We build welding robots for small fabrication shops and sell them through welding dealers. The dealers keep asking for a long-reach model, so I want a floor-mounted six-axis welding robot arm, 300 a year. It needs 2 m of reach and a 6 kg payload, with the payload's centre of mass up to 50 mm in front of the tool flange. The arm also carries its own wire feeder and a standard 300 x 100 mm, 15 kg wire spool. The torch is a bought 350 A air-cooled one. Its cable is 24 mm thick, and its maker allows no bend tighter than 72 mm. Customers weld inside tight fixtures, so that cable can't hang or wrap around the arm near the work.

For speed, I need at least 170°/s on the three big axes, 360°/s on forearm roll and wrist bend, and 600°/s on the last axis. Give me ±150° at the waist, ±120° of wrist bend and ±180° of torch turn. With feeder, full spool and torch it should stay under 360 kg, because dealers place it with a shop crane. It bolts to existing pedestals with four M16 on a 335 mm square, and the tool face must be ISO 9409-1-63-4-M6. The control cabinet gives it 220 V and 3.8 kVA. It works indoors in spatter, dust and grinding grit, so IP54.

Dealers have hand tools and a hoist, no factory. They must be able to change a cable set or a motor on site. The arm has to remember its position through half a year unplugged, and through any upkeep that this needs. If one of the three big axes runs away, something mechanical has to stop it, and the dealer should be able to put that right afterwards.

---

**1. Full stretch sizes the shoulder.** I set the shoulder 185 mm forward of the waist axis, the upper arm at 760 mm, and the wrist centre 1,040 mm ahead of and 200 mm above the elbow. Reach is 185 + 760 + √(1,040² + 200²) = 2,004 mm. Stretched out level, gravity and payload ask an estimated 961 N m of J2 and 287 N m of J3. At the wrist, 6 kg sits 150 mm from the bend axis: 59 N x 0.15 m = 8.8 N m.

| Axis | Gravity asks | Rated | Ratio | Motor at top speed |
|---|---|---|---|---|
| J1 | – | 950 N m | 120.75 | 3,820 rpm |
| J2 | 961 | 980 | 121 | 3,830 |
| J3 | 287 | 410 | 121 | 3,830 |
| J4 | 8.8 from payload | 43 | 80 | 5,330 |
| J5 | 8.8 from payload | 22 | 50 | 3,330 |
| J6 | – | 15 | 41.5 | 4,850 |

The large motors may run to 4,500 rpm and the small ones to 6,000. J2's brake holds 16 x 121 = 1,936 N m, twice the load.

**2. The torch cable goes through the forearm and wrist.** Outside, a U-loop at its smallest bend is 2 x 72 + 24 = 168 mm across, and it would wrap as the torch turns. So J4, J5 and J6 meet in one point and leave their middle free. The cable passes a 50 mm guide tube in J4, an open channel under the wrist motors, a 102 mm slot between two prongs, and a 37 mm tube in J6. The feeder sits behind the elbow in line with J4, so the cable enters straight.

**3. The waist is hollow.** A solid reducer would send every cable round the outside of a joint that turns 340°. A hollow cycloidal unit takes a sleeve of 63 mm bore. The cables fill 1,028 of its 3,117 mm², about a third. The motor stands 120 mm off the axis and drives through 28 and 92 teeth. The pinion's pitch line runs at π x 0.056 m x 3,820/60 = 11 m/s, so I buy hardened, ground gears.

**4. Shoulder and elbow are driven directly.** A parallel link could move the elbow's 6 kg motor and 6.3 kg reducer down to the shoulder, which relieves J2 by 12.3 x 9.81 x 0.76 = 92 N m. But I want 170° at the elbow, and a link would then run to within 5° of its dead centres, where its lever is 9% of the crank. Each motor therefore sits coaxially on a cycloidal reducer.

**5. The spool stays on the turret.** Beside the feeder, its 15.75 kg would add about 15.75 x 9.81 x 0.58 = 90 N m at full stretch, and J2 has 19 to spare. A conduit brings the wire to the feeder.

**6. Forearm roll runs on one bearing.** The cable occupies the axis, so the J4 motor sits beside it, with a 30 to 48 tooth belt to a strain wave unit of 55 mm bore. The unit's crossed rollers are good for 849 N m against an estimated peak of 670. A second bearing further along would fight the first over alignment.

**7. The wrist motors lie across the forearm.** They sit 350 and 425 mm from the bend axis, and belts run down the two prongs. The left belt drives the J5 reducer. The right one drives a bevel pinion on the J5 axis, a 26 to 36 pair and a hollow 30 to 1 unit for J6. Bending J5 also turns J6, and the controller must make up for that.

**8. Iron up to the elbow, aluminium beyond.** A kilogram in the forearm fork costs J2 about 9.81 x 1.5 = 15 N m. Elbow, neck, fork and wrist are therefore A356. Turret and upper arm are ductile iron, and the base is cast iron. At its slimmest the upper arm is about 128 x 92 mm with 9 mm walls. Taken as a rectangular tube, even J2's full peak of 2,690 N m gives 2,690,000 / 123,000 = 22 N/mm² there. Rounded corners and the arm's sideways offset raise that somewhat, and the margin stays wide: even notched, the common grade 400-15 bears about 120 N/mm² in fatigue.

**9. Runaways end on pins that bend.** J1 to J3 each have a 42CrMo4 pin with a polyurethane sleeve, which a cast lug meets one or two degrees past the range. The 25 mm pins start to yield at about 750 N/mm² x 1,534 mm³ = 1.15 kN m, fold at about 1.95 kN m and are meant to take an estimated 850 J. J3's 16 mm pin folds at about 750 x 683 = 0.51 kN m, and the energy it must take is still to be worked out. The castings are meant to survive, and the pin is renewed. J4 has a rubber-like buffer and a steel finger.

**10. Leads come out in pieces a dealer can handle.** There are three harnesses: base to shoulder, shoulder to elbow, and elbow to wrist. The first two meet in nine coded connectors behind the shoulder cap. The third plugs into the elbow's junction box. The welding cable is one 70 mm² length from base to feeder: 350 / 70 = 5 A/mm². The battery keeps the encoders alive for 5.4 Ah / 0.6 mA = 9,000 h, and the battery board has two sockets behind diodes, so that the new pack is plugged in before the old one is unplugged, with the cabinet switched off. With one socket the encoders would hang on drives that a pressed emergency stop may cut.

**How the pieces are made, 300 sets a year**
- Hollow links and housings: cored sand castings with about 1.5° of draft and 3 mm of stock on machined faces. Solid dies couldn't release these hollows.
- Each reducer bore of J2 and J3 is finished in one set-up with its motor's pilot, because the input rides on the motor shaft.
- Sleeves, pins, shaft and flanges: turned from bar.
- Plates, brackets, caps and gaskets: laser cut, and bent where needed.
- J4 gear cover: milled from 6061 plate.
- Bought: motors with brakes and absolute encoders, reducers, gears, bearings, belts, pulleys, seals, connectors, feeder, spool holder, collision sensor and torch.

**Order of assembly**
1. Fit cable sleeve and stop pin to the base. Lower on the turret with its J1 reducer and bolt it from below.
2. Fit the J1 motor, then the J2 reducer and motor, then the upper arm.
3. Build the elbow on the bench, lay its belt on through the window, tension it, close the lid with the guide tube, and bolt the elbow on.
4. Join neck and fork, fit the wrist, then the J5 reducer and the pinion cartridge. A shim sets the bevel backlash.
5. Bolt on the forearm, draw in the wrist harness, then fit wrist motors, belts and covers.
6. Lay the other two harnesses, fill with grease, close the caps and the base, and set the zeros with 5 mm gauge pins or keys, that of J5 with its belt cover off.
7. Mount feeder, torch and spool.

**Check against the brief**
- Reach: met, 2,004 mm to the wrist centre.
- Payload: to be tested. J2 has only 2% in hand at full stretch by estimate, so its load must be worked out again from weighed parts before release.
- Speeds: 190, 400 and 700°/s lie within the motors' speed limits. All six motors then run above their rated 3,000 rpm, so acceleration is to be tested.
- Ranges: met, ±170° waist, -137° to 134° bend, ±220° torch turn. J5 and J6 have no mechanical stops, so the controller's limits must protect the torch cable, and its twist is to be tested.
- Mass: met by estimate, 280 + 33 = 313 kg; to be weighed.
- Pedestal and tool face: met, 18 mm holes on 335 mm, and ISO 9409-1-63-4-M6.
- Spool: met, 300 x 100 mm on the turret.
- Torch cable: missed in one place. It runs inside at every wrist joint, but at 41° of bend its slack hangs about 80 mm below the forearm, some 350 mm behind the wrist centre. A cover under the fork must close this slack in; its depth has to be worked out and tried in every pose, and each 100 g takes 1.5 of J2's spare 19 N m. The 72 mm bend in every pose is to be tested.
- 350 A: to be tested for heating.
- Supply: missed at full power. J2 alone at rated torque and top speed takes 9.5 N m x 401 rad/s = 3.8 kW at its motor's shaft, and motor and drive losses come on top. The controller must hold all axes together within 3.8 kVA; what speed that leaves under load has to be worked out, and the duty cycle is to be tested.
- IP54: not met yet. Most joints are gasketed or sealed, but the base harness is open between its leads at the base's cable entry and at the deck clamp, and can carry dust to the connectors in base and shoulder. The J4 motor, its plate, the guide tube's flange and the J5 reducer's flange lie bare on their seats. All these places need a seal; then to be tested.
- Position memory: met by calculation for about a year unplugged. It is kept through a battery change, since the new pack is plugged in before the old one is unplugged. Unplugging an encoder lead, as for a new motor or harness, loses that axis's zero, which is set again with the gauge.
- Runaway stops: to be tested. A bent pin must be replaced; how a dealer draws it with hand tools from its blind socket, where retaining compound holds it, has to be worked out.
- Site service: met for harnesses and motors, though the arm must hang on a hoist while the J2 or J3 motor is off, since the brake goes with it. The J4 belt rings the cables, so changing it means taking the torch cable off the feeder and unplugging the wrist harness. The J1 carrier bolts are reached only with the base off its pedestal.
- Volume: processes chosen for 300 a year; not costed.

The feeder bracket is bent down on its left side only. A right skirt would pass the upper arm by only about 10 mm with the forearm fully raised, which can crush a finger. Moved in by 15 mm, it would bend through the bracket's front screws. The flat edge lies 18 mm further in and leaves about 28 mm, where ISO 13854 asks 25 for a finger. The bracket's weakest place is the flat tongue at the elbow, which no skirt reaches: the 5.2 kg feeder puts 5.2 x 9.81 x 0.16 = 8.2 N m on it, and 8,200 / 552 = 15 N/mm² at rest, while S355 yields at 355.

A narrower waist range is missed: it can't be set mechanically, so in a small cell the arm could swing through the fence. The base must take stop pins in further places, still to be found between anchors and connector housing. Straight to the sides they would stand before J1's grease outlet and zero notch.

The model below has neither these further stop pins nor the slack's cover nor the missing seals, and all of them hold up the release.

design.py (build123d, millimetres) builds the pieces and their assembly, and ends with product, the parts list, where each made piece names the folder of its shop programs. Its other words: bodies: what moves as one, the first standing still; joins: how the copies of a body hold; joints: a tree, each at 0 in the pose drawn; couples: gears, screws, belts and cables; cables: drawn only; order: each copy with the way it comes from, and how far; show: about six seconds of the product at work; stands: false if it is held, hung or bolted down; mounted: what a wall, door or bench holds; yearly: how many are made in a year; spec: the ratings, loads, sizes and flows of such a product; drives: what moves each axis; tools: tool points with their payload. Part 1 of 5:

FILE: design.py
"""Six-axis hollow-wrist arc welding robot: 2 m reach, 6 kg payload, with wire feeder, spool and torch."""
import functools
import math
from bisect import bisect
from collections import namedtuple
from itertools import accumulate

from build123d import *


# ---------------------------------------------------------------- axes and pose
SHOULDER_X, SHOULDER_Z = 185, 560  # J2 from the middle of the foot
UPPER_ARM = 760  # J2 to J3
ELBOW_OFFSET = 200  # J3 to the axis of J4
FOREARM = 1040  # J3 to the wrist centre, along J4
FLANGE_X = 100  # wrist centre to the tool flange
LEAN, FOLD, ROLL, BEND = -25, 49.5, 20, 41

WORLD = Location()  # base and turret
ARM = Pos(SHOULDER_X, 0, SHOULDER_Z) * Rot(0, LEAN, 0)  # on J2, z toward J3
ELBOW = ARM * Pos(0, 0, UPPER_ARM) * Rot(0, FOLD, 0)  # on J3, x along the forearm
FORK = ELBOW * Pos(FOREARM, 0, ELBOW_OFFSET) * Rot(ROLL, 0, 0)  # at the wrist centre
WRIST = FORK * Rot(0, BEND, 0)  # x along J6

# ---------------------------------------------------------------- modelling helpers
UP, DOWN, LEFT, RIGHT, FRONT, BACK = (0, 0, 1), (0, 0, -1), (0, 1, 0), (0, -1, 0), (1, 0, 0), (-1, 0, 0)
SIDE = Plane.XZ  # side view: sketch x and y are x and z, heights run to the robot's right
END = Plane.YZ  # end view: sketch x and y are y and z, heights run forward
DRAFT = 1.5
STOCK = 3  # on cast faces that are machined
EDGE_BREAK, EDGE_STRAY = 0.8, 1  # the chamfer where such a face meets the cast skin, and how far it runs on past the skin as drawn
ON_FLOOR = (Align.CENTER, Align.CENTER, Align.MIN)


def facing(way, at=(0, 0, 0)):
    """The plane through a point that looks along way."""
    return Plane(origin=at, z_dir=way, x_dir=(0, 1, 0) if abs(Vector(way).X) > 0.9 else (1, 0, 0))


def polar(r, angle):
    return r * math.cos(math.radians(angle)), r * math.sin(math.radians(angle))


def circle_of(way, at, pcd, count, start=0):
    """The points of a bolt circle."""
    return [facing(way, at).from_local_coords(polar(pcd / 2, start + 360 * k / count)) for k in range(count)]


def moved(points, way, by):
    return [Vector(p) + Vector(way) * by for p in points]


def box_outline(x0, x1, y0, y1, r):
    return [(x1 - r, y0 + r, r), (x1 - r, y1 - r, r), (x0 + r, y1 - r, r), (x0 + r, y0 + r, r)]


def centred_box(x, y, size, r):
    return box_outline(x - size[0] / 2, x + size[0] / 2, y - size[1] / 2, y + size[1] / 2, r)


def arcs_of(outline, inset=0):
    """An outline is a band laid anticlockwise round circles (x, y, r), a hollow where r is negative. Gives each circle's arc: start, middle, end, centre, radius."""
    circles, headings, out = [(x, y, r - inset) for x, y, r in outline], [], []
    for (x0, y0, r0), (x1, y1, r1) in zip(circles, circles[1:] + circles[:1]):
        headings.append(math.atan2(y1 - y0, x1 - x0) - math.asin((r1 - r0) / math.hypot(x1 - x0, y1 - y0)))
    for (x, y, r), come, go in zip(circles, headings[-1:] + headings, headings):
        turn = (go - come) % math.tau if r > 0 else -((come - go) % math.tau)
        out.append((*[(x + r * math.sin(a), y - r * math.cos(a)) for a in (come, come + turn / 2, go)], (x, y), r))
    return out


def outline_wire(outline, inset=0):
    if len(outline) == 1:
        return Wire.make_circle(outline[0][2] - inset, Plane(origin=outline[0][:2]))
    arcs = arcs_of(outline, inset)
    return Wire([e for a, b in zip(arcs, arcs[1:] + arcs[:1]) for e in (Edge.make_three_point_arc(*a[:3]), Edge.make_line(a[2], b[0]))])


def outline_face(outline, inset=0):
    return Face(outline_wire(outline, inset))


def drawn_in(outline, height, draft=DRAFT, inset=0):
    """The outline of a drafted body, so far from its root."""
    return [(x, y, r - inset - abs(height) * math.tan(math.radians(draft))) for x, y, r in outline]


def both_sides(half):
    """An outline that is symmetric about x, from its half on the side of +y."""
    return half + [(x, -y, r) for x, y, r in half[::-1] if y]


def drafted(outline, plane, start, end, edge=0, inset=0, draft=DRAFT):
    """The outline drawn from height start to end with draft, its far edge rounded."""
    taper = abs(end - start) * math.tan(math.radians(draft))
    solid = Solid.make_loft([Pos(0, 0, start) * outline_wire(outline, inset), Pos(0, 0, end) * outline_wire(outline, inset + taper)], ruled=True)
    if edge:
        solid = solid.fillet(edge, solid.edges().group_by(Axis.Z)[-1 if end > start else 0])
    return plane.location * solid


def parted(outline, plane, low, high, edge=0, draft=DRAFT):
    """A body that is drafted both ways from the parting at height 0."""
    return drafted(outline, plane, 0, low, edge, 0, draft).fuse(drafted(outline, plane, 0, high, edge, 0, draft))


def roofed(solid, x0, x1, y0, y1, plane=SIDE):
    """A solid whose flat faces are trimmed to a ridge on the parting, so that they draw."""
    return solid & parted(box_outline(x0, x1, y0, y1, 6), plane, -220, 220, draft=1.2)


def turned(profile, way=UP, at=(0, 0, 0)):
    """A profile of (diameter, height) or (diameter, height, fillet) revolved about way."""
    face = Face(Wire.make_polygon([(p[0] / 2, 0, p[1]) for p in profile]))
    for d, h, r in (p for p in profile if len(p) == 3):
        face = face.fillet_2d(r, [face.vertices().sort_by_distance((d / 2, 0, h))[0]])
    return facing(way, at).location * Solid.revolve(face, 360, Axis.Z)


def rod(d, start, end, way=UP, at=(0, 0, 0)):
    return Solid.make_cylinder(d / 2, end - start, facing(way, at).offset(start))


def section(x, y0, y1, z0, z1, n, mid, slope):
    """The outline across X at x: y0 to y1 wide at height mid, z0 to z1 high. n (above, below): 2 an ellipse, 6 nearly square. Both halves lean in from mid by slope."""
    y, half, edges = (y0 + y1) / 2, (y1 - y0) / 2, []
    for high, power in zip((z1 - mid, z0 - mid), n):
        lean = min(slope * abs(high), 0.6 * half)
        turns = [k * math.pi / 400 for k in range(401)]
        rise = [abs(math.sin(t)) ** (2 / power) if 0 < k < 400 else 0 for k, t in enumerate(turns)]
        fine = [Vector(x, y + (half - lean * r) * math.copysign(abs(math.cos(t)) ** (2 / power), math.cos(t)), mid + high * r) for t, r in zip(turns, rise)]
        run = [0, *accumulate((b - a).length for a, b in zip(fine, fine[1:]))]
        spots = [(bisect(run, s := run[-1] * k / 12) - 1, s) for k in range(1, 12)]
        points = [fine[0], *(fine[i] + (fine[i + 1] - fine[i]) * ((s - run[i]) / (run[i + 1] - run[i])) for i, s in spots), fine[-1]]
        ways = [Vector(0, -lean, way * high).normalized() * (run[-1] / 12) for way in (1, -1)]
        edges.append(Edge.make_spline(points, ways, parameters=list(range(13)), scale=False))
    return Wire(edges)


def barrel_end(row, depth):
    """Rows that close a link's end as a barrel about its joint."""
    x, y0, y1, z0, z1, n, mid = row
    y, out = (y0 + y1) / 2, []
    for f in (0.12, 0.2, 0.3, 0.4, 0.5, 0.6, 0.7, 0.8, 0.87, 0.93, 0.97, 0.99, 1):
        fz = 1 - (1 - f) ** 4 * 1.3
        out.append((x + depth * (1 - math.sqrt(1 - f * f)), y + (y0 - y) * f, y + (y1 - y) * f, mid + (z0 - mid) * fz, mid + (z1 - mid) * fz, n, mid))
    return out


def even(rows, count=40):
    """Rows at even steps, on curves that pass through the given ones and never overshoot them."""
    flat = [(*r[:5], *r[5], r[6]) for r in rows]
    steps = [math.hypot(b[0] - a[0], max(abs(v - u) for u, v in zip(a[1:5], b[1:5]))) for a, b in zip(flat, flat[1:])]
    rates = [[(v - u) / h for u, v in zip(a, b)] for a, b, h in zip(flat, flat[1:], steps)]
    slopes = [rates[0], *([2 * p * q / (p + q) if p * q > 0 else 0 for p, q in zip(a, b)] for a, b in zip(rates, rates[1:])), rates[-1]]
    out = []
    for i in range(count):
        s, k = i * sum(steps) / (count - 1), 0
        while k < len(steps) - 1 and s > steps[k]:
            s, k = s - steps[k], k + 1
        t, h = s / steps[k], steps[k]
        r = [(1 + 2 * t) * (1 - t) ** 2 * a + t * (1 - t) ** 2 * h * p + t * t * (3 - 2 * t) * b + t * t * (t - 1) * h * q for a, b, p, q in zip(flat[k], flat[k + 1], slopes[k], slopes[k + 1])]
        out.append((*r[:5], (r[5], r[6]), r[7]))
    return out


def lofted_link(rows, ends, plane, wall=0):
    """A smooth link through rows (x, y0, y1, z0, z1, n, mid) with barrel ends; with wall, the room inside it."""
    def beside(among, k):
        return among[max(k - 1, 0)], among[min(k + 1, len(among) - 1)]

    if wall:
        rows = [(r[0], *(r[i] + wall * math.hypot(1, (b[i] - a[i]) / (b[0] - a[0])) * (1 if i % 2 else -1) for i in range(1, 5)), *r[5:]) for k, r in enumerate(rows) for a, b in [beside(rows, k)]]
    first, last = (rows[0][0] + wall, *rows[0][1:]), (rows[-1][0] - wall, *rows[-1][1:])
    rows = even(barrel_end(first, ends[0] - wall) + rows[1:-1] + barrel_end(last, wall - ends[1])[::-1])
    steep = [min(math.hypot(1, max(abs(b[1] - a[1]), abs(b[2] - a[2])) / (b[0] - a[0])), 4) for k in range(len(rows)) for a, b in [beside(rows, k)]]
    return Solid.make_loft([plane * section(*r, math.tan(math.radians(DRAFT)) * s) for r, s in zip(rows, steep)])


def cornered(profile):
    """A profile of (diameter, height), with the chamfer that a third number asks for cut off that corner."""
    out = []
    for before, p, after in zip(profile[-1:] + profile, profile, profile[1:] + profile[:1]):
        for q in (before, after) if len(p) == 3 else (p,):
            f = p[2] / math.hypot((q[0] - p[0]) / 2, q[1] - p[1]) if len(p) == 3 else 0
            out.append((p[0] + (q[0] - p[0]) * f, p[1] + (q[1] - p[1]) * f))
    return out


def half_section(profile):
    """The sketch of a turned piece, to be revolved about z."""
    return Face(Wire.make_polygon([(d / 2, 0, z) for d, z in cornered(profile)]))


# Machined features. way points out of the piece, toward the tool; outlines lie in the top, side or end view.
Faced = namedtuple("Faced", "name way level outline high", defaults=[STOCK + 2])  # an open face
Rim = namedtuple("Rim", "name way level outline high", defaults=[STOCK + 2])  # a face that runs along an outline
Pocket = namedtuple("Pocket", "name way level outline high")  # a floor at level, with walls
Seat = namedtuple("Seat", "name way at d depth cored lead", defaults=[0, 0])  # a round pocket from its mouth; cored: the hole that is there
Drilled = namedtuple("Drilled", "name way points d depth")
Reamed = namedtuple("Reamed", "name way points d depth past", defaults=[1.5])  # past: how far the drilling goes on beyond the reamer
Tapped = namedtuple("Tapped", "name way points m depth pitch hole", defaults=[None, None])  # hole: the depth of a drilling that goes on past the thread
Spotted = namedtuple("Spotted", "name way points d high")  # a flat seat for a head, at the points
Bored = namedtuple("Bored", "name way at d depth")  # a roughed hole that is finished from its far side, in line with another
Chamfered = namedtuple("Chamfered", "name way at d size")  # the mouth of such a hole
Broken = namedtuple("Broken", "name way level outline")  # the outer edge of a face, chamfered all round
Eased = namedtuple("Eased", "name way level outline")  # a straight edge, chamfered by a cone that runs beside it between two circles
PITCH = {3: 0.5, 4: 0.7, 5: 0.8, 6: 1, 8: 1.25, 10: 1.5, 12: 1.75}
CLEARANCE = {3: 3.4, 4: 4.5, 5: 5.5, 6: 6.6, 8: 9, 10: 11, 12: 13.5, 16: 18}
DRILL_POINT = 0.18  # height of a 140 degree point, in diameters
REAM_UNDER = 0.2
DOWELS = {4: 10, 6: 12, 8: 20}  # diameter and length; each is pressed half way into one part, and slides into the other
DIAMOND, DIAMOND_PLAY, DIAMOND_PRESS = (0.75, 1.45), 0.05, 0.02  # diamond pins: the diagonals of the head in diameters, its play over the lands, and the interference of the shank
ZERO, NOTCH_DEPTH = 5, 3  # each axis has two holes or notches that line up at its zero, where a 5 mm gauge pin or key goes into both


def dowel_hole(name, way, at, d, sliding=False, **more):
    return Reamed(name, way, [at], d, DOWELS[d] / 2 + sliding, **more)


def zero_notch(name, way, face, start, end, deep=NOTCH_DEPTH):
    """A notch for the gauge key, between two points of a face."""
    return Pocket(name, way, face - sum(way) * deep, [(*start, ZERO / 2), (*end, ZERO / 2)], deep + 1)


def view_of(way, level):
    """The top, side or end view that way looks out of, laid at that level."""
    plane = END if way[0] else SIDE if way[1] else Plane.XY
    return plane.offset(-level if way[1] else level)


def pilot_of(cut):
    """Diameter and depth of the hole that is drilled for a feature."""
    if isinstance(cut, Tapped):
        pitch = cut.pitch or PITCH[cut.m]
        return round(cut.m - pitch + 1e-6, 1), cut.hole or cut.depth + 2.5 * pitch
    return (cut.d - REAM_UNDER, cut.depth + cut.past) if isinstance(cut, Reamed) else (cut.d, cut.depth)


def cutters(cut):
    """What a feature takes away."""
    if isinstance(cut, (Faced, Rim, Pocket)):
        return [Solid.extrude(view_of(cut.way, cut.level) * outline_face(cut.outline, -2 * isinstance(cut, Rim)), Vector(cut.way) * cut.high)]
    if isinstance(cut, Seat):
        mouth = [(cut.d, -cut.lead), (cut.d + 2 * cut.lead, 0)] if cut.lead else [(cut.d, 0)]
        return [turned([(0, 0), (0, -cut.depth), (cut.d, -cut.depth), *mouth], cut.way, cut.at)]
    if isinstance(cut, Bored):
        return [rod(cut.d, -cut.depth, 0, cut.way, cut.at)]
    if isinstance(cut, Chamfered):
        return [turned([(0, 0), (0, -cut.size), (cut.d, -cut.size), (cut.d + 2 * cut.size, 0)], cut.way, cut.at)]
    if isinstance(cut, (Broken, Eased)):
        view = view_of(cut.way, cut.level)
        deep = -view.z_dir.dot(Vector(cut.way)) * (EDGE_BREAK + EDGE_STRAY)
        if isinstance(cut, Eased):
            return [drafted(cut.outline, view, 0, 0.9 * deep, draft=45)]
        return [drafted(cut.outline, view, deep, -deep / 4, 0, -EDGE_STRAY, 0) - drafted(cut.outline, view, 1.1 * deep, -deep / 2, 0, EDGE_BREAK - 1.1 * abs(deep), 45)]
    if isinstance(cut, Spotted):
        return [rod(cut.d, 0, cut.high, cut.way, p) for p in cut.points]
    (d, depth), size = pilot_of(cut), cut[3]
    step = [] if size == d else [(d, -cut.depth), (size, -cut.depth)][depth == cut.depth:]
    return [turned([(0, 0), (0, -depth - DRILL_POINT * d), (d, -depth), *step, (size, 0)], cut.way, p) for p in cut.points]


def machine(cuts):
    """Cuts the features into the part that is being built."""
    for cut in cuts:
        add(cutters(cut), mode=Mode.SUBTRACT)


def plain_holes(way, points, d, depth):
    add([rod(d, -depth, 0, way, p) for p in points], mode=Mode.SUBTRACT)


def gear_outline(module, teeth, backlash):
    """An involute spur gear of 20 degrees, a tooth on +x."""
    pitch_r, pressure = module * teeth / 2, math.radians(20)
    base_r, tip_r, root_r = pitch_r * math.cos(pressure), pitch_r + module, pitch_r - 1.25 * module

    def flank(r, tooth, side):
        roll = math.acos(min(base_r / r, 1))
        half = (math.pi * module - 2 * backlash) / (4 * pitch_r) + math.tan(pressure) - pressure - math.tan(roll) + roll
        return polar(r, 360 * tooth / teeth + side * math.degrees(half))

    start_r, edges = max(base_r, root_r), []
    for k in range(teeth):
        up, down = ([flank(r, k, side) for r in (start_r, (start_r + tip_r) / 2, tip_r)] for side in (-1, 1))
        foot = [flank(root_r, k, 1), flank(root_r, k + 1, -1)]
        floor = [down[0], *(foot if start_r > root_r else []), flank(start_r, k + 1, -1)]
        edges += [Edge.make_three_point_arc(*up), Edge.make_line(up[2], down[2]), Edge.make_three_point_arc(*down[::-1]), *(Edge.make_line(p, q) for p, q in zip(floor, floor[1:]))]
    return Face(Wire(edges))


def keyway(d, key, start, end):
    """The slot in a hub of bore d along z, on +x."""
    return Solid.make_box(d / 2 + key.hub, key.w, end - start, Plane((0, -key.w / 2, start)))


def key_seat(d, key, middle):
    """The plane of the floor of a keyway in a shaft along z; its x runs along the shaft."""
    return Plane((d / 2 - key.shaft, 0, middle), x_dir=(0, 0, 1), z_dir=(1, 0, 0))


def key_slot(d, key, middle):
    return Solid.extrude(key_seat(d, key, middle) * outline_face([(k * (key.length - key.w) / 2, 0, key.w / 2) for k in (1, -1)]), (key.w, 0, 0))


def make_turned(profile, cuts=()):
    with BuildPart() as piece:
        revolve(half_section(profile), Axis.Z)
        machine(cuts)
    return piece.part


# Flat pieces: outline, thickness, cut-outs (outlines), and holes that are drilled afterwards
Plate = namedtuple("Plate", "outline t windows cuts", defaults=[(), ()])


def round_holes(points, d):
    return [[(p[0], p[1], d / 2)] for p in map(tuple, points)]


def make_plate(plate):
    with BuildPart() as piece:
        with BuildSketch():
            add(outline_face(plate.outline))
            add([outline_face(w) for w in plate.windows], mode=Mode.SUBTRACT)
        extrude(amount=plate.t)
        machine(plate.cuts)
    return piece.part


def bend_of(t):
    """Inside radius and k factor: one thickness in sheet, half as much again in plate."""
    return (t, 0.38) if t <= 5 else (1.5 * t, 0.43)


def bend_allowance(t, angle=90):
    radius, k = bend_of(t)
    return math.radians(abs(angle)) * (radius + k * t)


def in_flat(t, run, bends):
    """Where a point lies in the flat that is so far along the middle of the sheet, past so many square bends; a bend's own line is past half of it."""
    return run - bends * (2 * bend_of(t)[0] + t - bend_allowance(t))


def make_bent(plate, bends):
    """A plate folded along lines (x, angle) across its flat; a positive angle folds up, and x = 0 stays."""
    flat, t, radius = make_plate(plate), plate.t, bend_of(plate.t)[0]
    with BuildPart() as piece:
        for side in (1, -1):
            place, start = Location(), 0
            for x, angle in sorted((b for b in bends if b[0] * side > 0), key=lambda b: abs(b[0])) + [(side * 2000, 0)]:
                near, far = (x + k * side * bend_allowance(t, angle) / 2 for k in (-1, 1))
                leg = flat & Solid.make_box(abs(near - start), 4000, t, Plane((min(near, start), -2000, 0)))
                add(place * leg)
                if angle:
                    hinge = Axis((near, 0, t + radius if angle > 0 else -radius), (0, -side if angle > 0 else side, 0))
                    add(place * Solid.revolve(leg.faces().sort_by(Axis.X)[-1 if side > 0 else 0], abs(angle), hinge))
                    place, start = place * Pos(hinge.position) * Rot(0, -side * angle, 0) * Pos(-hinge.position) * Pos(near - far, 0, 0), far
    return piece.part


# ---------------------------------------------------------------- bought drives
Key = namedtuple("Key", "w length shaft hub")  # DIN 6885 A: width, length, depth in the shaft and in the hub
BIG_KEY, J4_KEY, SMALL_KEY = Key(6, 25, 3.5, 2.8), Key(5, 16, 3, 2.3), Key(4, 10, 2.5, 1.8)

# AC servo motors: the flange's face on z = 0, the shaft along +z, the sockets on +x
Servo = namedtuple("Servo", "frame flange pilot pilot_h pcd m shaft shaft_l key key_z end_m stator brake encoder rotor grams")
BIG = Servo(130, 12, 110, 5, 145, 8, 22, 55, BIG_KEY, 34, 6, 122, 38, 40, 72, 9600)
MIDDLE = Servo(110, 12, 95, 5, 130, 8, 19, 45, BIG_KEY, 28, 6, 102, 32, 32, 60, 6000)
J4_SERVO = Servo(60, 6, 50, 3, 70, 4, 14, 30, J4_KEY, 20, 5, 74, 27, 19, 28, 1700)
SMALL = Servo(60, 6, 50, 3, 70, 4, 11, 28, SMALL_KEY, 18, 4, 54, 27, 19, 28, 1300)
Socket = namedtuple("Socket", "m pitch plug_l")  # round sockets on the larger motors
M23, M40, SOCKET_H = Socket(23, 1, 42), Socket(40, 1.5, 60), 16
SOCKETS = {BIG: (M40, M23), MIDDLE: (M23, M23)}  # power and brake, encoder
OUTLET_H, OUTLET_L, PLUG_NOSE = 8, 9, (9, 4.5, 6)  # flat latched sockets on the smaller ones
RUN = 0.3  # drawn gap between the parts of a bought unit


def servo_bolts(s):
    return circle_of(DOWN, (0, 0, -s.flange), s.pcd, 4, 45)


def servo_sockets(s):
    """Heights of the power and brake socket, and of the encoder's."""
    return -s.stator + s.frame / 6, -s.stator - s.brake - s.encoder / 2


def servo_section(s, fluted=True):
    with BuildSketch() as shape:
        Rectangle(s.frame, s.frame)
        Circle(s.pcd / 2 + 1.3 * s.m, mode=Mode.INTERSECT)
        if fluted:
            with PolarLocations(s.pcd / 2 + 1.2 * s.m, 4, 45):
                Circle(2.2 * s.m, mode=Mode.SUBTRACT)
    return shape.sketch


def servo_socket(s, k, start):
    z = servo_sockets(s)[k]
    if s not in SOCKETS:
        mouth = drafted([(s.frame / 2 + OUTLET_H / 2, z + k * (PLUG_NOSE[0] - PLUG_NOSE[1]) / 2, PLUG_NOSE[1] / 2) for k in (1, -1)], SIDE, 0, PLUG_NOSE[2] + 0.5, draft=0)
        return Solid.make_box(s.frame / 2 + OUTLET_H - start, OUTLET_L, 12, Plane((start, -OUTLET_L, z - 6))) - mouth
    return rod(SOCKETS[s][k].m, start, s.frame / 2 + SOCKET_H, FRONT, (0, 0, z))


def ring_groove(bore, cord):
    """The groove of an O-ring in a face at z = 0, sunk toward -z."""
    return turned([(bore - cord / 3, 0), (bore - cord / 3, -0.8 * cord), (bore + 7 * cord / 3, -0.8 * cord), (bore + 7 * cord / 3, 0)])


def make_servo_stator(s):
    with BuildPart() as stator:
        extrude(servo_section(s, False), -s.flange)
        extrude(servo_section(s), -s.stator)
        Cylinder(s.pilot / 2, s.pilot_h, align=ON_FLOOR)
        chamfer(stator.edges().group_by(Axis.Z)[-1], 0.5)
        add(servo_socket(s, 0, s.frame / 3))
        add(rod(s.rotor + 1, -s.stator, -s.flange), mode=Mode.SUBTRACT)  # air gap
        Hole((s.shaft + 6) / 2 + 0.05)  # front bearing and lip seal
        plain_holes(DOWN, servo_bolts(s), CLEARANCE[s.m], s.flange)
        if s in SOCKETS:
            add(ring_groove(s.pilot + 4, 3), mode=Mode.SUBTRACT)
    return stator.part


def make_servo_rotor(s):
    journal, disc = s.shaft + 6, -s.stator - s.brake / 2
    with BuildPart() as rotor:
        revolve(half_section([(0, s.shaft_l), (s.shaft, s.shaft_l, 0.5), (s.shaft, s.pilot_h + 1), (journal, s.pilot_h + 1), (journal, -s.flange - RUN), (s.rotor, -s.flange - RUN), (s.rotor, RUN - s.stator), (journal, RUN - s.stator),
                              (journal, disc + 2), (s.rotor, disc + 2), (s.rotor, disc - 2), (s.shaft / 2, disc - 2), (s.shaft / 2, servo_sockets(s)[1]), (0, servo_sockets(s)[1])]), Axis.Z)
        add(key_slot(s.shaft, s.key, s.key_z), mode=Mode.SUBTRACT)
        plain_holes(UP, [(0, 0, s.shaft_l)], s.end_m, 3 * s.end_m)
    return rotor.part


def make_servo_brake(s):
    disc = -s.stator - s.brake / 2
    with BuildPart() as brake:
        extrude(Pos(0, 0, -s.stator) * servo_section(s), -s.brake)
        add([rod(s.shaft + 6.1, disc, -s.stator), rod(s.rotor + 2, disc - 2 - RUN, disc + 2 + RUN)], mode=Mode.SUBTRACT)  # rear bearing, friction disc
        Hole(s.shaft / 4 + RUN)
    return brake.part


def make_servo_encoder(s):
    top, d = -s.stator - s.brake, 0.7 * s.frame if s in SOCKETS else s.frame - 2
    with BuildPart() as encoder:
        add(turned([(0, top), (d, top), (d, top - s.encoder, 3), (0, top - s.encoder)]))
        add(servo_socket(s, 1, s.frame / 4))
        plain_holes(UP, [(0, 0, top)], s.shaft / 2 + 2 * RUN, s.encoder / 2 + 1)
    return encoder.part


def make_motor_plug(socket):
    m, _, long = socket
    with BuildPart() as plug:
        revolve(half_section([(m, -10), (m + 5, -10, 1), (m + 5, 8, 1), (m + 1, 8), (m + 1, long - 12), (0.7 * m, long), (0, long), (0, 0), (m, 0)]), Axis.Z)
    return plug.part


def make_flat_plug():
    with BuildPart() as plug:
        Box(OUTLET_H - 1, 12, 10, align=ON_FLOOR)
        fillet(plug.edges().group_by(Axis.Z)[-1], 1.5)
        with BuildSketch():
            SlotOverall(PLUG_NOSE[0] + 0.04, PLUG_NOSE[1] + 0.04, rotation=90)
        extrude(amount=-PLUG_NOSE[2])
    return plug.part


def make_key(key):
    with BuildPart() as bar:
        with BuildSketch():
            SlotOverall(key.length, key.w)
        extrude(amount=key.w)
    return bar.part


def make_o_ring(bore, cord):
    with BuildPart() as ring:
        Torus((bore + cord) / 2, cord / 2)
    return ring.part


# Reducers: the output's face on z = 0, the unit along +z. flange: its two heights; bolts and out_bolts: circle, count, thread; race: circle, heights and size of the main bearings' balls or rollers;
# grams: of case, output, input and each row of balls or rollers; dowel: diameter, and distance from the axis; drain: where the grease leaves through the output
Reducer = namedtuple("Reducer", "out_d out_bolts body_d length flange_d flange bolts bore input_d input race ratio grams dowel drain", defaults=[None, None])
J1_GEAR = Reducer(176, (140, 12, 12), 200, 70, 250, (18, 38), (228, 16, 10), 71, 84, (26, 82), (176, (14, 58), 12), 36.75, (7600, 10400, 1100, 200), (8, 70), (0, 70, 0))
J2_GEAR = Reducer(176, (140, 12, 12), 200, 66, 244, (16, 36), (228, 16, 10), 0, 40, (26, 86), (176, (14, 54), 12), 121, (5100, 11500, 450, 200), (8, 70), (0, 0, 0))
J3_GEAR = Reducer(104, (76, 8, 10), 124, 62, 160, (14, 30), (145, 12, 8), 0, 34, (26, 82), (104, (12, 52), 9), 121, (2300, 3550, 320, 65), (8, 38), (0, 0, 0))
J5_GEAR = Reducer(44, (19, 6, 5), 70, 24, 88, (17, 23), (79, 8, 4), 0, 11, (12, 45), (44, (10,), 5), 50, (500, 165, 25, 10), (4, 16))
# Large-bore strain wave units, each with a lip seal on its output. Size 40: bore 55, 170 across, 79 long; its crossed rollers carry the forearm, 170 N m at rest and 670 at the peak of J3. Size 25: bore 41, 93 across, 53 long.
J4_GEAR = Reducer(118, (88, 12, 6), 140, 68, 170, (16, 30), (158, 12, 6), 55, 65, (24, 79), (118, (21,), 8), 50, (4350, 1750, 540, 65), (4, 44))
J6_GEAR = Reducer(68, (56, 8, 4), 78, 41, 93, (7, 13), (85, 8, 3), 41, 50, (13, 53), (68, (8,), 4), 30, (830, 230, 230, 10), (4, 28))
J1_HUB_D, J1_HUB_BOLTS, J4_HUB_BOLTS, J6_PILOT, DRAIN_D = 112, (96, 6, 6), (60, 6, 3), (45, 4), 8
J4_SEAL, J4_SEAL_Z, J6_RING_Z = (J4_GEAR.out_d, 132, 7), 6, 18  # the seal in the front of the J4 unit; the O-ring in the pilot of the J6 unit


def case_bolts(r):
    """On the flange's front."""
    return circle_of(UP, (0, 0, r.flange[0]), *r.bolts[:2], 180 / r.bolts[1])


def output_dowel(r, place=WORLD):
    return (place * Pos(-r.dowel[1], 0, 0)).position


def output_bolts(r):
    return circle_of(UP, (0, 0, 0), *r.out_bolts[:2], 180 / r.out_bolts[1])


def output_depth(r):
    return {12: 21, 10: 23, 6: 12, 5: 9, 4: 9}[r.out_bolts[2]]


def output_length(r):
    return {J1_GEAR: 65, J4_GEAR: 30, J5_GEAR: 16, J6_GEAR: 15}.get(r, r.length)


def races(r):
    pcd, heights, d = r.race
    if len(heights) == 2:
        return [Solid.make_torus(pcd / 2, d / 2 + 0.1, Plane.XY.offset(z)) for z in heights]
    return [turned([(pcd + 2 * k * (0.71 * d + 0.1), heights[0] + j * (0.71 * d + 0.1)) for k, j in ((1, 0), (0, 1), (-1, 0), (0, -1))])]


def wave_generator(r, play=0):
    """The cam and its bearing on the input of a strain wave unit."""
    start = output_length(r) + 2
    return rod(r.input_d + 12 + 6 * play, start - play, start + 4 + play)


def make_reducer_case(r):
    front, inside = {J5_GEAR: 5, J6_GEAR: 3}.get(r, 6), output_length(r) + RUN
    with BuildPart() as case:
        revolve(half_section([(r.out_d + RUN, front), (r.body_d, front, 0.8), (r.body_d, r.flange[0]), (r.flange_d, r.flange[0], 0.8), (r.flange_d, r.flange[1], 0.8), (r.body_d, r.flange[1]), (r.body_d, r.length, 0.8), (r.out_d + RUN, r.length)]), Axis.Z)
        if inside < r.length:  # the input's bearings, and the flexspline's cup if there is one
            add(turned([(r.input_d + RUN, inside), (r.body_d - 2, inside), (r.body_d - 2, r.length), (r.input_d + RUN, r.length)]))
        if r == J6_GEAR:
            d, start, end = shaft_groove(r.body_d, J6_RING_Z)
            revolve(half_section([(d, start), (d + 6, start), (d + 6, end), (d, end)]), Axis.Z, mode=Mode.SUBTRACT)
        elif r != J5_GEAR:
            add(Pos(0, 0, r.flange[1]) * ring_groove(*reducer_ring(r)), mode=Mode.SUBTRACT)
        if r == J4_GEAR:
            plain_holes(DOWN, [(0, 0, J4_SEAL_Z)], *J4_SEAL[1:])
        plain_holes(DOWN, case_bolts(r), CLEARANCE[r.bolts[2]], r.flange[1] - r.flange[0])
        add(races(r) + ([] if r.race[1][1:] else [wave_generator(r, 0.05)]), mode=Mode.SUBTRACT)
    return case.part


def reducer_ring(r):
    return (r.body_d + 4, 3) if r.body_d > 150 else (r.body_d + 3, 2)


def make_reducer_output(r):
    top = output_length(r)
    with BuildPart() as output:
        revolve(half_section([(0, 0), (r.out_d, 0, 0.5), (r.out_d, top), (0, top)]), Axis.Z)
        if r == J6_GEAR:
            plain_holes(DOWN, [(0, 0, 0)], *J6_PILOT)
        add([rod(r.input_d + RUN, r.input[0] - (RUN if r.bore or r == J5_GEAR else 8), r.length), *races(r)], mode=Mode.SUBTRACT)
        if r.bore:
            Hole(r.bore / 2)
        plain_holes(DOWN, output_bolts(r), r.out_bolts[2], output_depth(r))
        if r.dowel:
            plain_holes(DOWN, [output_dowel(r)], r.dowel[0], DOWELS[r.dowel[0]] / 2 + 1)
        if r.drain:
            plain_holes(DOWN, [r.drain], DRAIN_D, top)
    return output.part


def make_reducer_input(r, motor=None, seat=0):
    low, high = r.input
    with BuildPart() as shaft:
        revolve(half_section([(r.bore, low), (r.input_d, low), (r.input_d, high, 0.5), (r.bore, high)]), Axis.Z)
        if not r.race[1][1:]:
            add(wave_generator(r) - rod(r.input_d - 1, 0, high))
        if motor:
            add([rod(motor.shaft, seat, high), keyway(motor.shaft, motor.key, seat, high), rod(CLEARANCE[motor.end_m], low, seat)], mode=Mode.SUBTRACT)
        if r == J1_GEAR:
            add(turned([(r.bore, r.length + 1), (J1_HUB_D, r.length + 1), (J1_HUB_D, high), (r.bore, high)]))
            plain_holes(UP, circle_of(UP, (0, 0, high), *J1_HUB_BOLTS[:2]), J1_HUB_BOLTS[2], 10)
        if r == J4_GEAR:
            plain_holes(UP, circle_of(UP, (0, 0, high), *J4_HUB_BOLTS[:2]), J4_HUB_BOLTS[2], 10)
        if r == J5_GEAR:
            add(key_slot(r.input_d, SMALL_KEY, high - SMALL.shaft_l + SMALL.key_z), mode=Mode.SUBTRACT)
    return shaft.part


def make_main_bearing(r):
    """The caged balls of one angular-contact bearing, or the crossed rollers."""
    pcd, heights, d = r.race
    with BuildPart() as row:
        Torus(pcd / 2, d / 8)
        for k, place in enumerate(PolarLocations(pcd / 2, 2 * int(pcd / d * 0.9)).locations):
            add(place * (Solid.make_sphere(d / 2) if heights[1:] else Rot(0, 45 if k % 2 else -45, 0) * rod(0.9 * d, -0.45 * d, 0.45 * d)))
    return row.part


def make_bearing_ring(bore, outside, width, outer):
    middle = bore + 0.32 * (outside - bore)
    with BuildPart() as ring:
        revolve(half_section([(middle + 0.1, 0), (outside, 0, 0.3), (outside, width, 0.3), (middle + 0.1, width)] if outer else [(bore, 0), (middle, 0), (middle, width), (bore, width)]), Axis.Z)
    return ring.part


HEADS = {3: (5.5, 2.5), 4: (7, 3), 5: (8.5, 4), 6: (10, 5), 8: (13, 6), 10: (16, 8), 12: (18, 10)}  # ISO 4762: diameter, key
BUTTONS = {4: (7.6, 2.2, 2.5), 5: (9.5, 2.75, 3)}  # ISO 7380: diameter, height, key


@functools.cache
def make_screw(m, length, button=False):
    d, high, key = BUTTONS[m] if button else (HEADS[m][0], m, HEADS[m][1])
    head = [(d, 0.15 * high), (0.85 * d, 0.55 * high), (0.5 * d, high)] if button else [(d, high, m / 10)]
    with BuildPart() as screw:
        revolve(half_section([(0, -length), (m, -length, min(0.12 * m, 0.6)), (m, 0), (d, 0), *head, (0, high)]), Axis.Z)
        with BuildSketch(Plane.XY.offset(high)):
            RegularPolygon(key / 2, 6, major_radius=False)
        extrude(amount=-0.55 * high, mode=Mode.SUBTRACT)
    return screw.part


def make_dowel(d, length=None):
    top = length or DOWELS[d]
    with BuildPart() as pin:
        revolve(half_section([(0, 0), (d, 0, d / 10), (d, top, d / 10), (0, top)]), Axis.Z)
    return pin.part


def make_diamond_pin(d):
    """A dowel whose free half is relieved along x, the way to the register, and bears on two lands: it only clocks the joint."""
    half, shank, head, (x, y) = DOWELS[d] / 2, d + DIAMOND_PRESS, d - DIAMOND_PLAY, (k * d / 2 for k in DIAMOND)
    with BuildPart() as pin:
        revolve(half_section([(0, 0), (shank, 0, d / 10), (shank, half), (head, half), (head, DOWELS[d], d / 10), (0, DOWELS[d])]), Axis.Z)
        with BuildSketch(Plane.XY.offset(half)):
            Circle(d)
            Polygon((x, 0), (0, y), (-x, 0), (0, -y), align=None, mode=Mode.SUBTRACT)
        extrude(amount=half, mode=Mode.SUBTRACT)
    return pin.part


def dowel_at(place, d):
    """The place of a dowel that stands half in each of two parts, which meet at z = 0."""
    return place * Pos(0, 0, -DOWELS[d] / 2)


def make_grease_plug():
    with BuildPart() as plug:
        revolve(half_section([(0, -8), (PLUG_M, -8, 0.6), (PLUG_M, 0), (14, 0), (14, 3, 0.4), (0, 3)]), Axis.Z)
        with BuildSketch(Plane.XY.offset(3)):
            RegularPolygon(2.5, 6, major_radius=False)
        extrude(amount=-5, mode=Mode.SUBTRACT)
    return plug.part


def make_taper_plug():
    with BuildPart() as plug:
        revolve(half_section([(0, -8), (PLUG_M, -8, 0.6), (PLUG_M, 0, 0.4), (0, 0)]), Axis.Z)
        with BuildSketch():
            RegularPolygon(2.5, 6, major_radius=False)
        extrude(amount=-4, mode=Mode.SUBTRACT)
    return plug.part


PLUG_M = 10  # M10 x 1, for a port to ISO 9974; DIN 906 where the plug must lie flush
RUBBER_GRIP = 0.3  # by which rubber-cased parts are larger than their bores
BUFFER_D, BUFFER_H, BUFFER_CORE, BUFFER_FLOOR = 32, 18, 21, 8  # the stop of J4

# The stops of J1 to J3: a pin with a polyurethane sleeve at its end, which a lug meets one or two degrees past the range. In a runaway the lug bends it over the mouth of its socket, and it is renewed.
Stop = namedtuple("Stop", "d socket free sleeve_d sleeve_l")  # socket and free: the lengths in the casting and out of it
J1_PIN, J2_PIN, J3_PIN = Stop(25, 70, 73, 36, 36), Stop(25, 46, 49, 36, 36), Stop(16, 32, 40, 32, 18)
PIN_PLAY, SLEEVE_GRIP, OVERRUN = 0.04, 0.7, 2  # the gap for the retaining compound; how far a sleeve is stretched on its pin; degrees


def stop_pin(s):
    return [(0, -s.socket), (s.d - PIN_PLAY, -s.socket, 1), (s.d - PIN_PLAY, s.free, 1), (0, s.free)]


def make_stop_sleeve(s):
    low, bore = s.free - s.sleeve_l, s.d - SLEEVE_GRIP
    return make_turned([(bore, low, 1), (s.sleeve_d, low, 0.5), (s.sleeve_d, s.free, 1.5), (bore, s.free)])


def stop_lug(s, centre, r, angle, sense, wide, *tail, corner=5):
    """The outline of a lug: a flat face, which the sleeve meets when its pin, at radius r and turning in that sense, has passed that angle, and a tail that runs into the casting."""
    place = Pos(*centre) * Rot(0, 0, angle + sense * OVERRUN) * Pos(r, sense * (s.sleeve_d / 2 + corner))
    return [*((*tuple((place * Pos(k * sense * (wide / 2 - corner), 0)).position)[:2], corner) for k in (-1, 1)), *tail]


def make_buffer_core():
    with BuildPart() as core:
        revolve(half_section([(10.5, 0), (BUFFER_CORE, 0), (BUFFER_CORE, BUFFER_H), (17, BUFFER_H), (17, BUFFER_FLOOR), (10.5, BUFFER_FLOOR)]), Axis.Z)
    return core.part


def make_buffer_tyre():
    with BuildPart() as tyre:
        revolve(half_section([(BUFFER_CORE, 0.5), (BUFFER_D, 0.5, 1.5), (BUFFER_D, BUFFER_H, 1.5), (BUFFER_CORE, BUFFER_H)]), Axis.Z)
    return tyre.part


def on(frame, way, at):
    """The place of a piece whose z points along way."""
    return frame * facing(way, at).location


def seen_in(place, points):
    return [(place * Pos(p)).position for p in points]


# ---------------------------------------------------------------- base
FOOT, FOOT_H, ANCHOR_PITCH = 396, 24, 335
BASE_D, BASE_TOP, BASE_WALL = 344, 185, 11
J1_Z = 180  # the carrier of the J1 reducer stands here
J1_BOLT_Z = J1_Z - 22
BOX_X, BOX_W, BOX_TOP = -320, 216, 172  # connector housing
PANEL_Z, PANEL_SIZE, PANEL_T = 90, (206, 156), 5
HATCH_X, HATCH_SIZE, HATCH_T = -266, (92, 196), 3
PARTITION_X, PARTITION_T, ENTRY_Z, BASE_EARTH = -214, 14, 102, (14, 48, 0)  # the wall that closes the connector housing; the earth screw on it, from the entry
ENTRY_SIZE, ENTRY_T, ENTRY_CUTOUT, ENTRY_HOLES = (147, 58), 17, (112, 46), (130, 32)  # cable entry frame of size 24B
GASKET_T, GASKET_GAP = 1, 0.8
J1_STOP_R, J1_BOSS_R = 194, 35  # the stop pin stands in front, on a column that rises from the foot
J1_STOP = (J1_STOP_R, 0, 130)
J1_BOSS = [(J1_STOP_R, 0, J1_BOSS_R), (150, 50, 10), (150, -50, 10)]
J1_DRAIN_Z, J1_DRAIN_R = 167, 170  # the grease of J1 leaves below its reducer, through a rib to the left
SLEEVE_D, SLEEVE_BORE, SLEEVE_FLANGE, SLEEVE_Z, SLEEVE_TOP = 70, 63, 100, 171, 330

J1_AT = Pos(0, 0, J1_Z)
ANCHORS = [(x * ANCHOR_PITCH / 2, y * ANCHOR_PITCH / 2, FOOT_H - 2) for x in (1, -1) for y in (1, -1)]
J1_OUTPUT_BOLTS = seen_in(Pos(0, 0, J1_BOLT_Z), output_bolts(J1_GEAR))
SLEEVE_BOLTS, SLEEVE_CORE = circle_of(UP, (0, 0, 0), 86, 4, 45), SLEEVE_BORE - 2 * STOCK
PANEL_BOLTS = [(y * (PANEL_SIZE[0] / 2 - 8), z * (PANEL_SIZE[1] / 2 - 8)) for y in (1, 0, -1) for z in (1, 0, -1) if y or z]
HATCH_BOLTS = [(x * (HATCH_SIZE[0] / 2 - 7), y * (HATCH_SIZE[1] / 2 - 7)) for x in (1, -1) for y in (1, 0, -1)]
PANEL_AT = on(WORLD, BACK, (BOX_X - GASKET_GAP, 0, PANEL_Z))
HATCH_AT = Pos(HATCH_X, 0, BOX_TOP + GASKET_GAP)
PARTITION_AT = on(WORLD, BACK, (PARTITION_X, 0, ENTRY_Z))  # its y points down
ENTRY_BOLTS = [(i * ENTRY_HOLES[0] / 2, j * ENTRY_HOLES[1] / 2, 0) for i in (1, -1) for j in (1, -1)]
ENTRY_RIM = centred_box(0, ENTRY_Z, (ENTRY_SIZE[0] - 2, ENTRY_SIZE[1]), 9)
PANEL_OPENING = (PANEL_SIZE[0] - 32, PANEL_SIZE[1] - 32)
HATCH_OPENING = (HATCH_SIZE[0] - 28, HATCH_SIZE[1] - 28)
BOX_HALF, BOX_DRAFT, BOX_CORNER = BOX_W / 2 + 4, 1.1, 2
HATCH_HALF = BOX_HALF - (BOX_TOP + STOCK) * math.tan(math.radians(BOX_DRAFT))
FOOT_EDGE = drawn_in(both_sides([(J1_STOP_R, 0, J1_BOSS_R + 2.5), (FOOT / 2 + 3, J1_BOSS_R + 7, -3), (FOOT / 2 - 30, FOOT / 2 - 30, 30), (30 - FOOT / 2, FOOT / 2 - 30, 30), (-FOOT / 2 - 8, BOX_HALF + 8, -8),
                                 (BOX_X + BOX_CORNER, BOX_HALF - BOX_CORNER, BOX_CORNER)]), STOCK)
PANEL_EDGE = [(k * (half - EDGE_BREAK - BOX_CORNER), z, BOX_CORNER) for k in (1, -1) for half, z in [(BOX_HALF, -BOX_CORNER), (HATCH_HALF, BOX_TOP - BOX_CORNER)][::k]]
BASE_CUTS = [
    Faced("Mounting face", DOWN, 0, centred_box(0, 0, (FOOT + 4, FOOT + 4), 2)),
    Faced("Mounting face under the connector housing", DOWN, 0, box_outline(BOX_X - 12, -FOOT / 2, -BOX_W / 2 - 14, BOX_W / 2 + 14, 2)),
    Faced("Mounting face under the stop", DOWN, 0, box_outline(FOOT / 2, J1_STOP_R + J1_BOSS_R + 6, -60, 60, 2)),
    Broken("Edge of the mounting face", DOWN, 0, FOOT_EDGE),
    Spotted("Seats of the carrier bolts", DOWN, J1_OUTPUT_BOLTS, 22, STOCK + 2),
    Faced("Top", UP, BASE_TOP, centred_box(0, 0, (BASE_D, BASE_D), 2)),
    Faced("Hatch face", UP, BOX_TOP, box_outline(BOX_X - 8, HATCH_X + HATCH_SIZE[0] / 2 + 3, -BOX_W / 2 - 6, BOX_W / 2 + 6, 2)),
    *(Eased(f"{side} edge of the hatch face", UP, BOX_TOP, [(x, k * (HATCH_HALF + EDGE_STRAY), EDGE_BREAK + EDGE_STRAY) for x in (BOX_X - 4, HATCH_X + HATCH_SIZE[0] / 2 - 1)]) for side, k in (("Left", 1), ("Right", -1))),
    Seat("Register of the J1 carrier", UP, (0, 0, BASE_TOP), J1_GEAR.out_d, BASE_TOP - J1_Z, SLEEVE_CORE, 0.8),
    Seat("Seat of the sleeve", UP, (0, 0, J1_Z), SLEEVE_FLANGE, J1_Z - SLEEVE_Z, SLEEVE_CORE, 0.8),
    Seat("Way of the cables", UP, (0, 0, SLEEVE_Z), SLEEVE_BORE, SLEEVE_Z - J1_BOLT_Z + 3, SLEEVE_CORE),
    Drilled("Carrier bolts", UP, moved(J1_OUTPUT_BOLTS, UP, J1_Z - J1_BOLT_Z), CLEARANCE[12], J1_Z - J1_BOLT_Z + 1),
    Tapped("Sleeve screws", UP, moved(SLEEVE_BOLTS, UP, SLEEVE_Z), 4, 10),
    Spotted("Seats of the anchors", UP, ANCHORS, 36, 4),
    Drilled("Anchors M16", UP, ANCHORS, CLEARANCE[16], FOOT_H - 1.5),
    Reamed("Floor dowels", DOWN, [(FOOT / 2 - 20, y * 120, 0) for y in (1, -1)], 12, FOOT_H + 2),
    Reamed("Socket of the J1 stop pin", UP, [J1_STOP], J1_PIN.d, J1_PIN.socket),
    dowel_hole("Dowel of the J1 carrier", UP, output_dowel(J1_GEAR, J1_AT), J1_GEAR.dowel[0]),
    Drilled("Grease way", UP, seen_in(J1_AT, [J1_GEAR.drain]), DRAIN_D, J1_Z - J1_DRAIN_Z),
    zero_notch("Zero of J1", UP, BASE_TOP, (0, 18 - BASE_D / 2), (0, -BASE_D / 2)),
    Tapped("Hatch screws", UP, [(HATCH_X + x, y, BOX_TOP) for x, y in HATCH_BOLTS], 5, 10),
    Faced("Connector face", BACK, BOX_X, centred_box(0, PANEL_Z, (BOX_W + 8, 2 * PANEL_Z + 4), 2), 2 * STOCK + 2),
    Broken("Edge of the connector face", BACK, BOX_X, PANEL_EDGE),
    Tapped("Connector plate screws", BACK, [(BOX_X, y, PANEL_Z + z) for y, z in PANEL_BOLTS], 5, 8),
    Rim("Face of the cable entry", BACK, PARTITION_X, ENTRY_RIM, STOCK + 0.5),
    Spotted("Seat of the earth lug", BACK, seen_in(PARTITION_AT, [BASE_EARTH]), 20, STOCK + 1),
    Tapped("Cable entry and earth screws", BACK, seen_in(PARTITION_AT, [*ENTRY_BOLTS, BASE_EARTH]), 5, 9),
]
J1_DRAIN = Tapped("Grease outlet of J1", LEFT, [(0, J1_DRAIN_R, J1_DRAIN_Z)], PLUG_M, 11, 1, J1_DRAIN_R - J1_GEAR.drain[1] + DRAIN_D / 2 + 1)


@functools.cache
def base_skin():
    with BuildPart() as skin:
        add(drafted(centred_box(0, 0, (FOOT, FOOT), 30), Plane.XY, -STOCK, FOOT_H, 4))
        add(turned([(0, 0), (BASE_D + 30, 0), (BASE_D + 30, FOOT_H), (BASE_D + 6, FOOT_H + 12, 8), (BASE_D - 8, BASE_TOP + STOCK, 10), (0, BASE_TOP + STOCK)]))
        add(drafted(box_outline(BOX_X - 5.5, -100, -BOX_HALF, BOX_HALF, 7), Plane.XY, -STOCK, BOX_TOP + STOCK, 3, draft=BOX_DRAFT))
        fillet(skin.edges(Select.NEW), 8)
        add(drafted([(x, y, r + 2.5) for x, y, r in J1_BOSS], Plane.XY, -STOCK, J1_STOP[2], 3, draft=1.1))
        fillet(skin.edges(Select.NEW), 3)
    return skin.part

@functools.cache
def base_room():
    inside = BASE_D - 2 * BASE_WALL
    with BuildPart() as room:
        add(turned([(0, -STOCK), (inside + 6, -STOCK), (inside - 8, BASE_TOP - 16, 12), (J1_GEAR.out_d + 50, BASE_TOP - 16, 8), (J1_GEAR.out_d + 10, J1_BOLT_Z - 2, 8), (SLEEVE_CORE, J1_BOLT_Z - 2), (SLEEVE_CORE, BASE_TOP + STOCK), (0, BASE_TOP + STOCK)]))
        add(drafted(centred_box(0, PANEL_Z, PANEL_OPENING, 12), END, BOX_X - 10, -120, draft=0))
        add(drafted(centred_box(HATCH_X, 0, HATCH_OPENING, 10), Plane.XY, PANEL_Z, BOX_TOP + STOCK, draft=0))
        add(drafted(box_outline(BOX_X + 18, -120, -BOX_W / 2 + BASE_WALL, BOX_W / 2 - BASE_WALL, 10), Plane.XY, BASE_WALL + 1, BOX_TOP - 16, 8))
        with BuildSketch(PARTITION_AT * Pos(0, 0, -2)):
            Rectangle(BOX_W, 2 * ENTRY_Z)
        extrude(amount=2 - PARTITION_T, mode=Mode.SUBTRACT)
        fillet([e for e in room.edges(Select.NEW) if abs(e.center().X - PARTITION_X) < PARTITION_T + 1], 3)
        add([drafted(ENTRY_RIM, END, PARTITION_X + 4, PARTITION_X - STOCK, draft=0), PARTITION_AT * rod(16, -4, STOCK, UP, BASE_EARTH)], mode=Mode.SUBTRACT)
        fillet(room.edges(Select.NEW), 2)
        add(drafted(box_outline(-12, 12, J1_GEAR.out_d / 2, BASE_D / 2, 4), Plane.XY, BASE_TOP, J1_DRAIN_Z - 10, 3), mode=Mode.SUBTRACT)  # rib of the grease way
        add(drafted(centred_box(0, ENTRY_Z, ENTRY_CUTOUT, 4), END, PARTITION_X - STOCK, PARTITION_X + PARTITION_T, draft=0))
    return room.part


def make_base():
    with BuildPart() as base:
        add(base_skin())
        add(base_room(), mode=Mode.SUBTRACT)
        machine([*BASE_CUTS, J1_DRAIN])
    return base.part


def shaft_groove(bore, middle):
    """Diameter, start and end of the groove for an O-ring of 2 mm cord, which that bore squeezes by a fifth."""
    return bore - 3.2, middle - 1.35, middle + 1.35


def make_grooved_tube(profile, groove, cuts):
    d, start, end = groove
    with BuildPart() as tube:
        revolve(half_section(profile), Axis.Z)
        revolve(half_section([(d, start), (d + 6, start), (d + 6, end), (d, end)]), Axis.Z, mode=Mode.SUBTRACT)
        machine(cuts)
    return tube.part


def make_edge_ring(bore):
    """A rubber lip in the mouth of a tube, which ends at z = 0."""
    return make_turned([(bore - 3, -10), (bore + RUBBER_GRIP, -10, 0.5), (bore + RUBBER_GRIP, 0), (bore + 4, 0), (bore + 4, 3, 1), (bore - 3, 3, 2)])


SLEEVE_FLANGE_T, SLEEVE_RING_Z = 4, 22
SLEEVE_GROOVE = shaft_groove(J1_GEAR.bore, SLEEVE_RING_Z)  # keeps the grease of J1 out of the base
SLEEVE = [(SLEEVE_BORE, 0, 1), (SLEEVE_FLANGE - 0.1, 0, 0.5), (SLEEVE_FLANGE - 0.1, SLEEVE_FLANGE_T, 0.5), (SLEEVE_D, SLEEVE_FLANGE_T), (SLEEVE_D, SLEEVE_TOP - SLEEVE_Z - 4), (SLEEVE_D - 3, SLEEVE_TOP - SLEEVE_Z), (SLEEVE_BORE, SLEEVE_TOP - SLEEVE_Z, 1)]
SLEEVE_CUTS = [Drilled("Screws", DOWN, SLEEVE_BOLTS, CLEARANCE[4], SLEEVE_FLANGE_T + 1)]


# On the connector plate, whose y points down: 16B industrial connectors for power and encoders, the welding socket, the feeder's connector and the gas union
HAN_AT, HAN_CUTOUT, HAN_HOLES, HAN_FLANGE, HAN_INSIDE = [(-26, -22), (-26, 30)], (86, 35), (103, 32), 4, 18
WELD_SOCKET, FEEDER_SOCKET, GAS_UNION, EARTH_AT = (60, -30, 30), (60, 12, 20), (68, 44, 14), (44, 48)  # place and thread
HAN_BOLTS = [(x + i * HAN_HOLES[0] / 2, y + j * HAN_HOLES[1] / 2) for x, y in HAN_AT for i in (1, -1) for j in (1, -1)]
PANEL = Plate(centred_box(0, 0, PANEL_SIZE, 8), PANEL_T,
              [*round_holes(PANEL_BOLTS, CLEARANCE[5]), *(centred_box(*p, HAN_CUTOUT, 2) for p in HAN_AT), *([(x, y, m / 2 + 0.2)] for x, y, m in (WELD_SOCKET, FEEDER_SOCKET, GAS_UNION))],
              [Tapped("Connector screws", UP, [(*p, PANEL_T) for p in HAN_BOLTS], 4, PANEL_T + 2), Tapped("Earth screw", UP, [(*EARTH_AT, PANEL_T)], 5, PANEL_T + 2)])
PANEL_GASKET = Plate(PANEL.outline, GASKET_T, [*round_holes(PANEL_BOLTS, CLEARANCE[5]), centred_box(0, 0, PANEL_OPENING, 12)])

# Under the hatch: the battery board on spacers, and the battery in its clip
BOARD_SIZE, BOARD_T, BOARD_Y, SPACER_H = (50, 90), 1.6, -32, 8
BOARD_HOLES = [(x * (BOARD_SIZE[0] / 2 - 5), y * (BOARD_SIZE[1] / 2 - 5)) for x in (1, -1) for y in (1, -1)]
SPACERS = [(x, BOARD_Y + y, 0) for x, y in BOARD_HOLES]
BATTERY_Y, BATTERY, CLIP_WALL, CLIP_PITCH, CLIP_W, CLIP_BARB = 50, (52, 30, 15), 2, 46, 16, 0.8
CLIP_BOLTS = [(0, BATTERY_Y + k * CLIP_PITCH / 2, 0) for k in (1, -1)]
HATCH = Plate(centred_box(0, 0, HATCH_SIZE, 8), HATCH_T, round_holes(HATCH_BOLTS, CLEARANCE[5]), [Tapped("Spacers and battery clip", DOWN, SPACERS + CLIP_BOLTS, 3, HATCH_T + 1.5)])
HATCH_GASKET = Plate(HATCH.outline, GASKET_T, [*round_holes(HATCH_BOLTS, CLEARANCE[5]), centred_box(0, 0, HATCH_OPENING, 10)])
BOARD = Plate(centred_box(0, 0, BOARD_SIZE, 0.2), BOARD_T, round_holes(BOARD_HOLES, 3.2))


POWER_CONTACTS = [(-25.5 + 17 * i, 8 * j, 2.4) for i in range(3) for j in (-1, 0, 1)] + [(25.5 + 4.6 * i, 5.8 * (j - 1.5), 1.4) for i in (-1, 0, 1) for j in range(4)]  # a module for each of J1 to J3, and one for J4 to J6
SIGNAL_CONTACTS = [(6.4 * (i - 4.5), 5.8 * (j - 1.5), 1.4) for i in range(10) for j in range(4)]


def make_industrial_connector(contacts):
    with BuildPart() as socket:
        with BuildSketch():
            RectangleRounded(HAN_HOLES[0] + 10, HAN_HOLES[1] + 11, 4)
            with GridLocations(*HAN_HOLES, 2, 2):
                Circle(CLEARANCE[4] / 2, mode=Mode.SUBTRACT)
        extrude(amount=HAN_FLANGE)
        with BuildSketch():
            RectangleRounded(93, 40, 5)
        extrude(amount=28)
        with BuildSketch(Plane.XY.offset(28)):
            RectangleRounded(85, 34, 3)
            Rectangle(68, 25, mode=Mode.SUBTRACT)
        extrude(amount=-16, mode=Mode.SUBTRACT)
        with BuildSketch(Plane.XY.offset(28)):  # contacts
            add([outline_face([contact]) for contact in contacts])
        extrude(amount=-10, mode=Mode.SUBTRACT)
        with BuildSketch():
            Rectangle(HAN_CUTOUT[0] - 6, HAN_CUTOUT[1] - 3)
        extrude(amount=-HAN_INSIDE)
        add([rod(6, -24, 24, LEFT, (x, 0, 18)) for x in (-32, 32)])  # pins of the locking levers
    return socket.part


CONDUIT_D, HARNESS_D, WELD_D, POWER_D, GAS_D = 28.5, 22, 17, 13, 10
ENTRY_WINDOW = (107, 42)
ENTRIES = {"harness": (-32, 0, HARNESS_D), "J2 power": (0, -10, POWER_D), "J1 power": (21, -10, POWER_D), "welding": (43, -10, WELD_D),
           "J2 encoder": (-4.5, 10, 7), "J1 encoder": (4.5, 10, 7), "gas": (43, 10, GAS_D)}  # place and diameter


def make_entry_frame():
    with BuildPart() as frame:
        with BuildSketch():
            RectangleRounded(*ENTRY_SIZE, 6)
            RectangleRounded(*ENTRY_WINDOW, 2, mode=Mode.SUBTRACT)
        extrude(amount=ENTRY_T)
        plain_holes(DOWN, ENTRY_BOLTS, CLEARANCE[5], ENTRY_T)
    return frame.part


def make_entry_grommets():
    """The slit grommets that the frame squeezes round the cables, as one"""
    return make_plate(Plate(centred_box(0, 0, ENTRY_WINDOW, 2), ENTRY_T, [[(x, y, d / 2)] for x, y, d in ENTRIES.values()]))


ENTRY_GASKET = Plate(centred_box(0, 0, ENTRY_SIZE, 6), GASKET_T, [centred_box(0, 0, ENTRY_CUTOUT, 4), *round_holes(ENTRY_BOLTS, CLEARANCE[5])])


def make_bulkhead(m, out, inside, bore, through=False):
    """A threaded panel fitting: its collar on z = 0, its thread toward -z."""
    with BuildPart() as fitting:
        with BuildSketch():
            RegularPolygon(0.6 * m + 1.5, 6, major_radius=False)
        extrude(amount=5)
        revolve(half_section([(0, -inside), (m, -inside, 0.8), (m, out, 1), (0, out)]), Axis.Z)
        plain_holes(UP, [(0, 0, out)], bore, out + inside if through else out)
    return fitting.part


def make_panel_nut(m):
    with BuildPart() as nut:
        with BuildSketch():
            RegularPolygon(0.6 * m + 1.5, 6, major_radius=False)
            Circle(m / 2, mode=Mode.SUBTRACT)
        extrude(amount=5)
    return nut.part


def make_earth_lug():
    with BuildPart() as lug:
        with BuildSketch():
            add(outline_face([(0, 0, 5), (0, -14, 2.5)]))
            Circle(2.65, mode=Mode.SUBTRACT)
        extrude(amount=1)
        add(rod(4.4, 9, 16, RIGHT, (0, 0, 2.4)))
    return lug.part


def make_spacer():
    with BuildPart() as spacer:
        with BuildSketch():
            RegularPolygon(2.75, 6, major_radius=False)
        extrude(amount=SPACER_H)
        add(rod(3, -HATCH_T, 0))
        plain_holes(UP, [(0, 0, SPACER_H)], 3, 6)
    return spacer.part


def make_battery():
    with BuildPart() as pack:
        with BuildSketch(END):
            SlotOverall(*BATTERY[1:])
        extrude(amount=BATTERY[0] / 2, both=True)
    return pack.part


def make_battery_clip():
    long, wide, high = BATTERY
    tips = CLIP_WALL + high / 2 + math.sqrt(CLIP_BARB * (high - CLIP_BARB))
    with BuildPart() as clip:
        with BuildSketch(END):  # jaws
            with Locations((0, CLIP_WALL + high / 2)):
                SlotOverall(wide + 2 * CLIP_WALL, high + 2 * CLIP_WALL - 1)
                SlotOverall(wide, high, mode=Mode.SUBTRACT)
            with Locations((0, tips + high / 2)):
                Rectangle(2 * wide, high, mode=Mode.SUBTRACT)
        extrude(amount=CLIP_W / 2, both=True)
        with BuildSketch():
            Rectangle(CLIP_W, CLIP_PITCH + 8)
            Rectangle(long + 2 * CLIP_WALL + 0.6, CLIP_W)
        extrude(amount=CLIP_WALL)
        with GridLocations(long + CLIP_WALL + 0.6, 0, 2, 1):  # end stops
            Box(CLIP_WALL, CLIP_W, CLIP_WALL + high / 2, align=ON_FLOOR)
        plain_holes(DOWN, [(0, k * CLIP_PITCH / 2, 0) for k in (1, -1)], CLEARANCE[3], CLIP_WALL)
    return clip.part


# ---------------------------------------------------------------- turret, with the drives of J1 and J2
DECK_D, DECK_Z, DECK_TOP, DECK_WALL = 344, 190, 324, 11
J1_MODULE, J1_TEETH, J1_BACKLASH, J1_MOTOR_ANGLE = 2, (92, 28), 0.03, 128
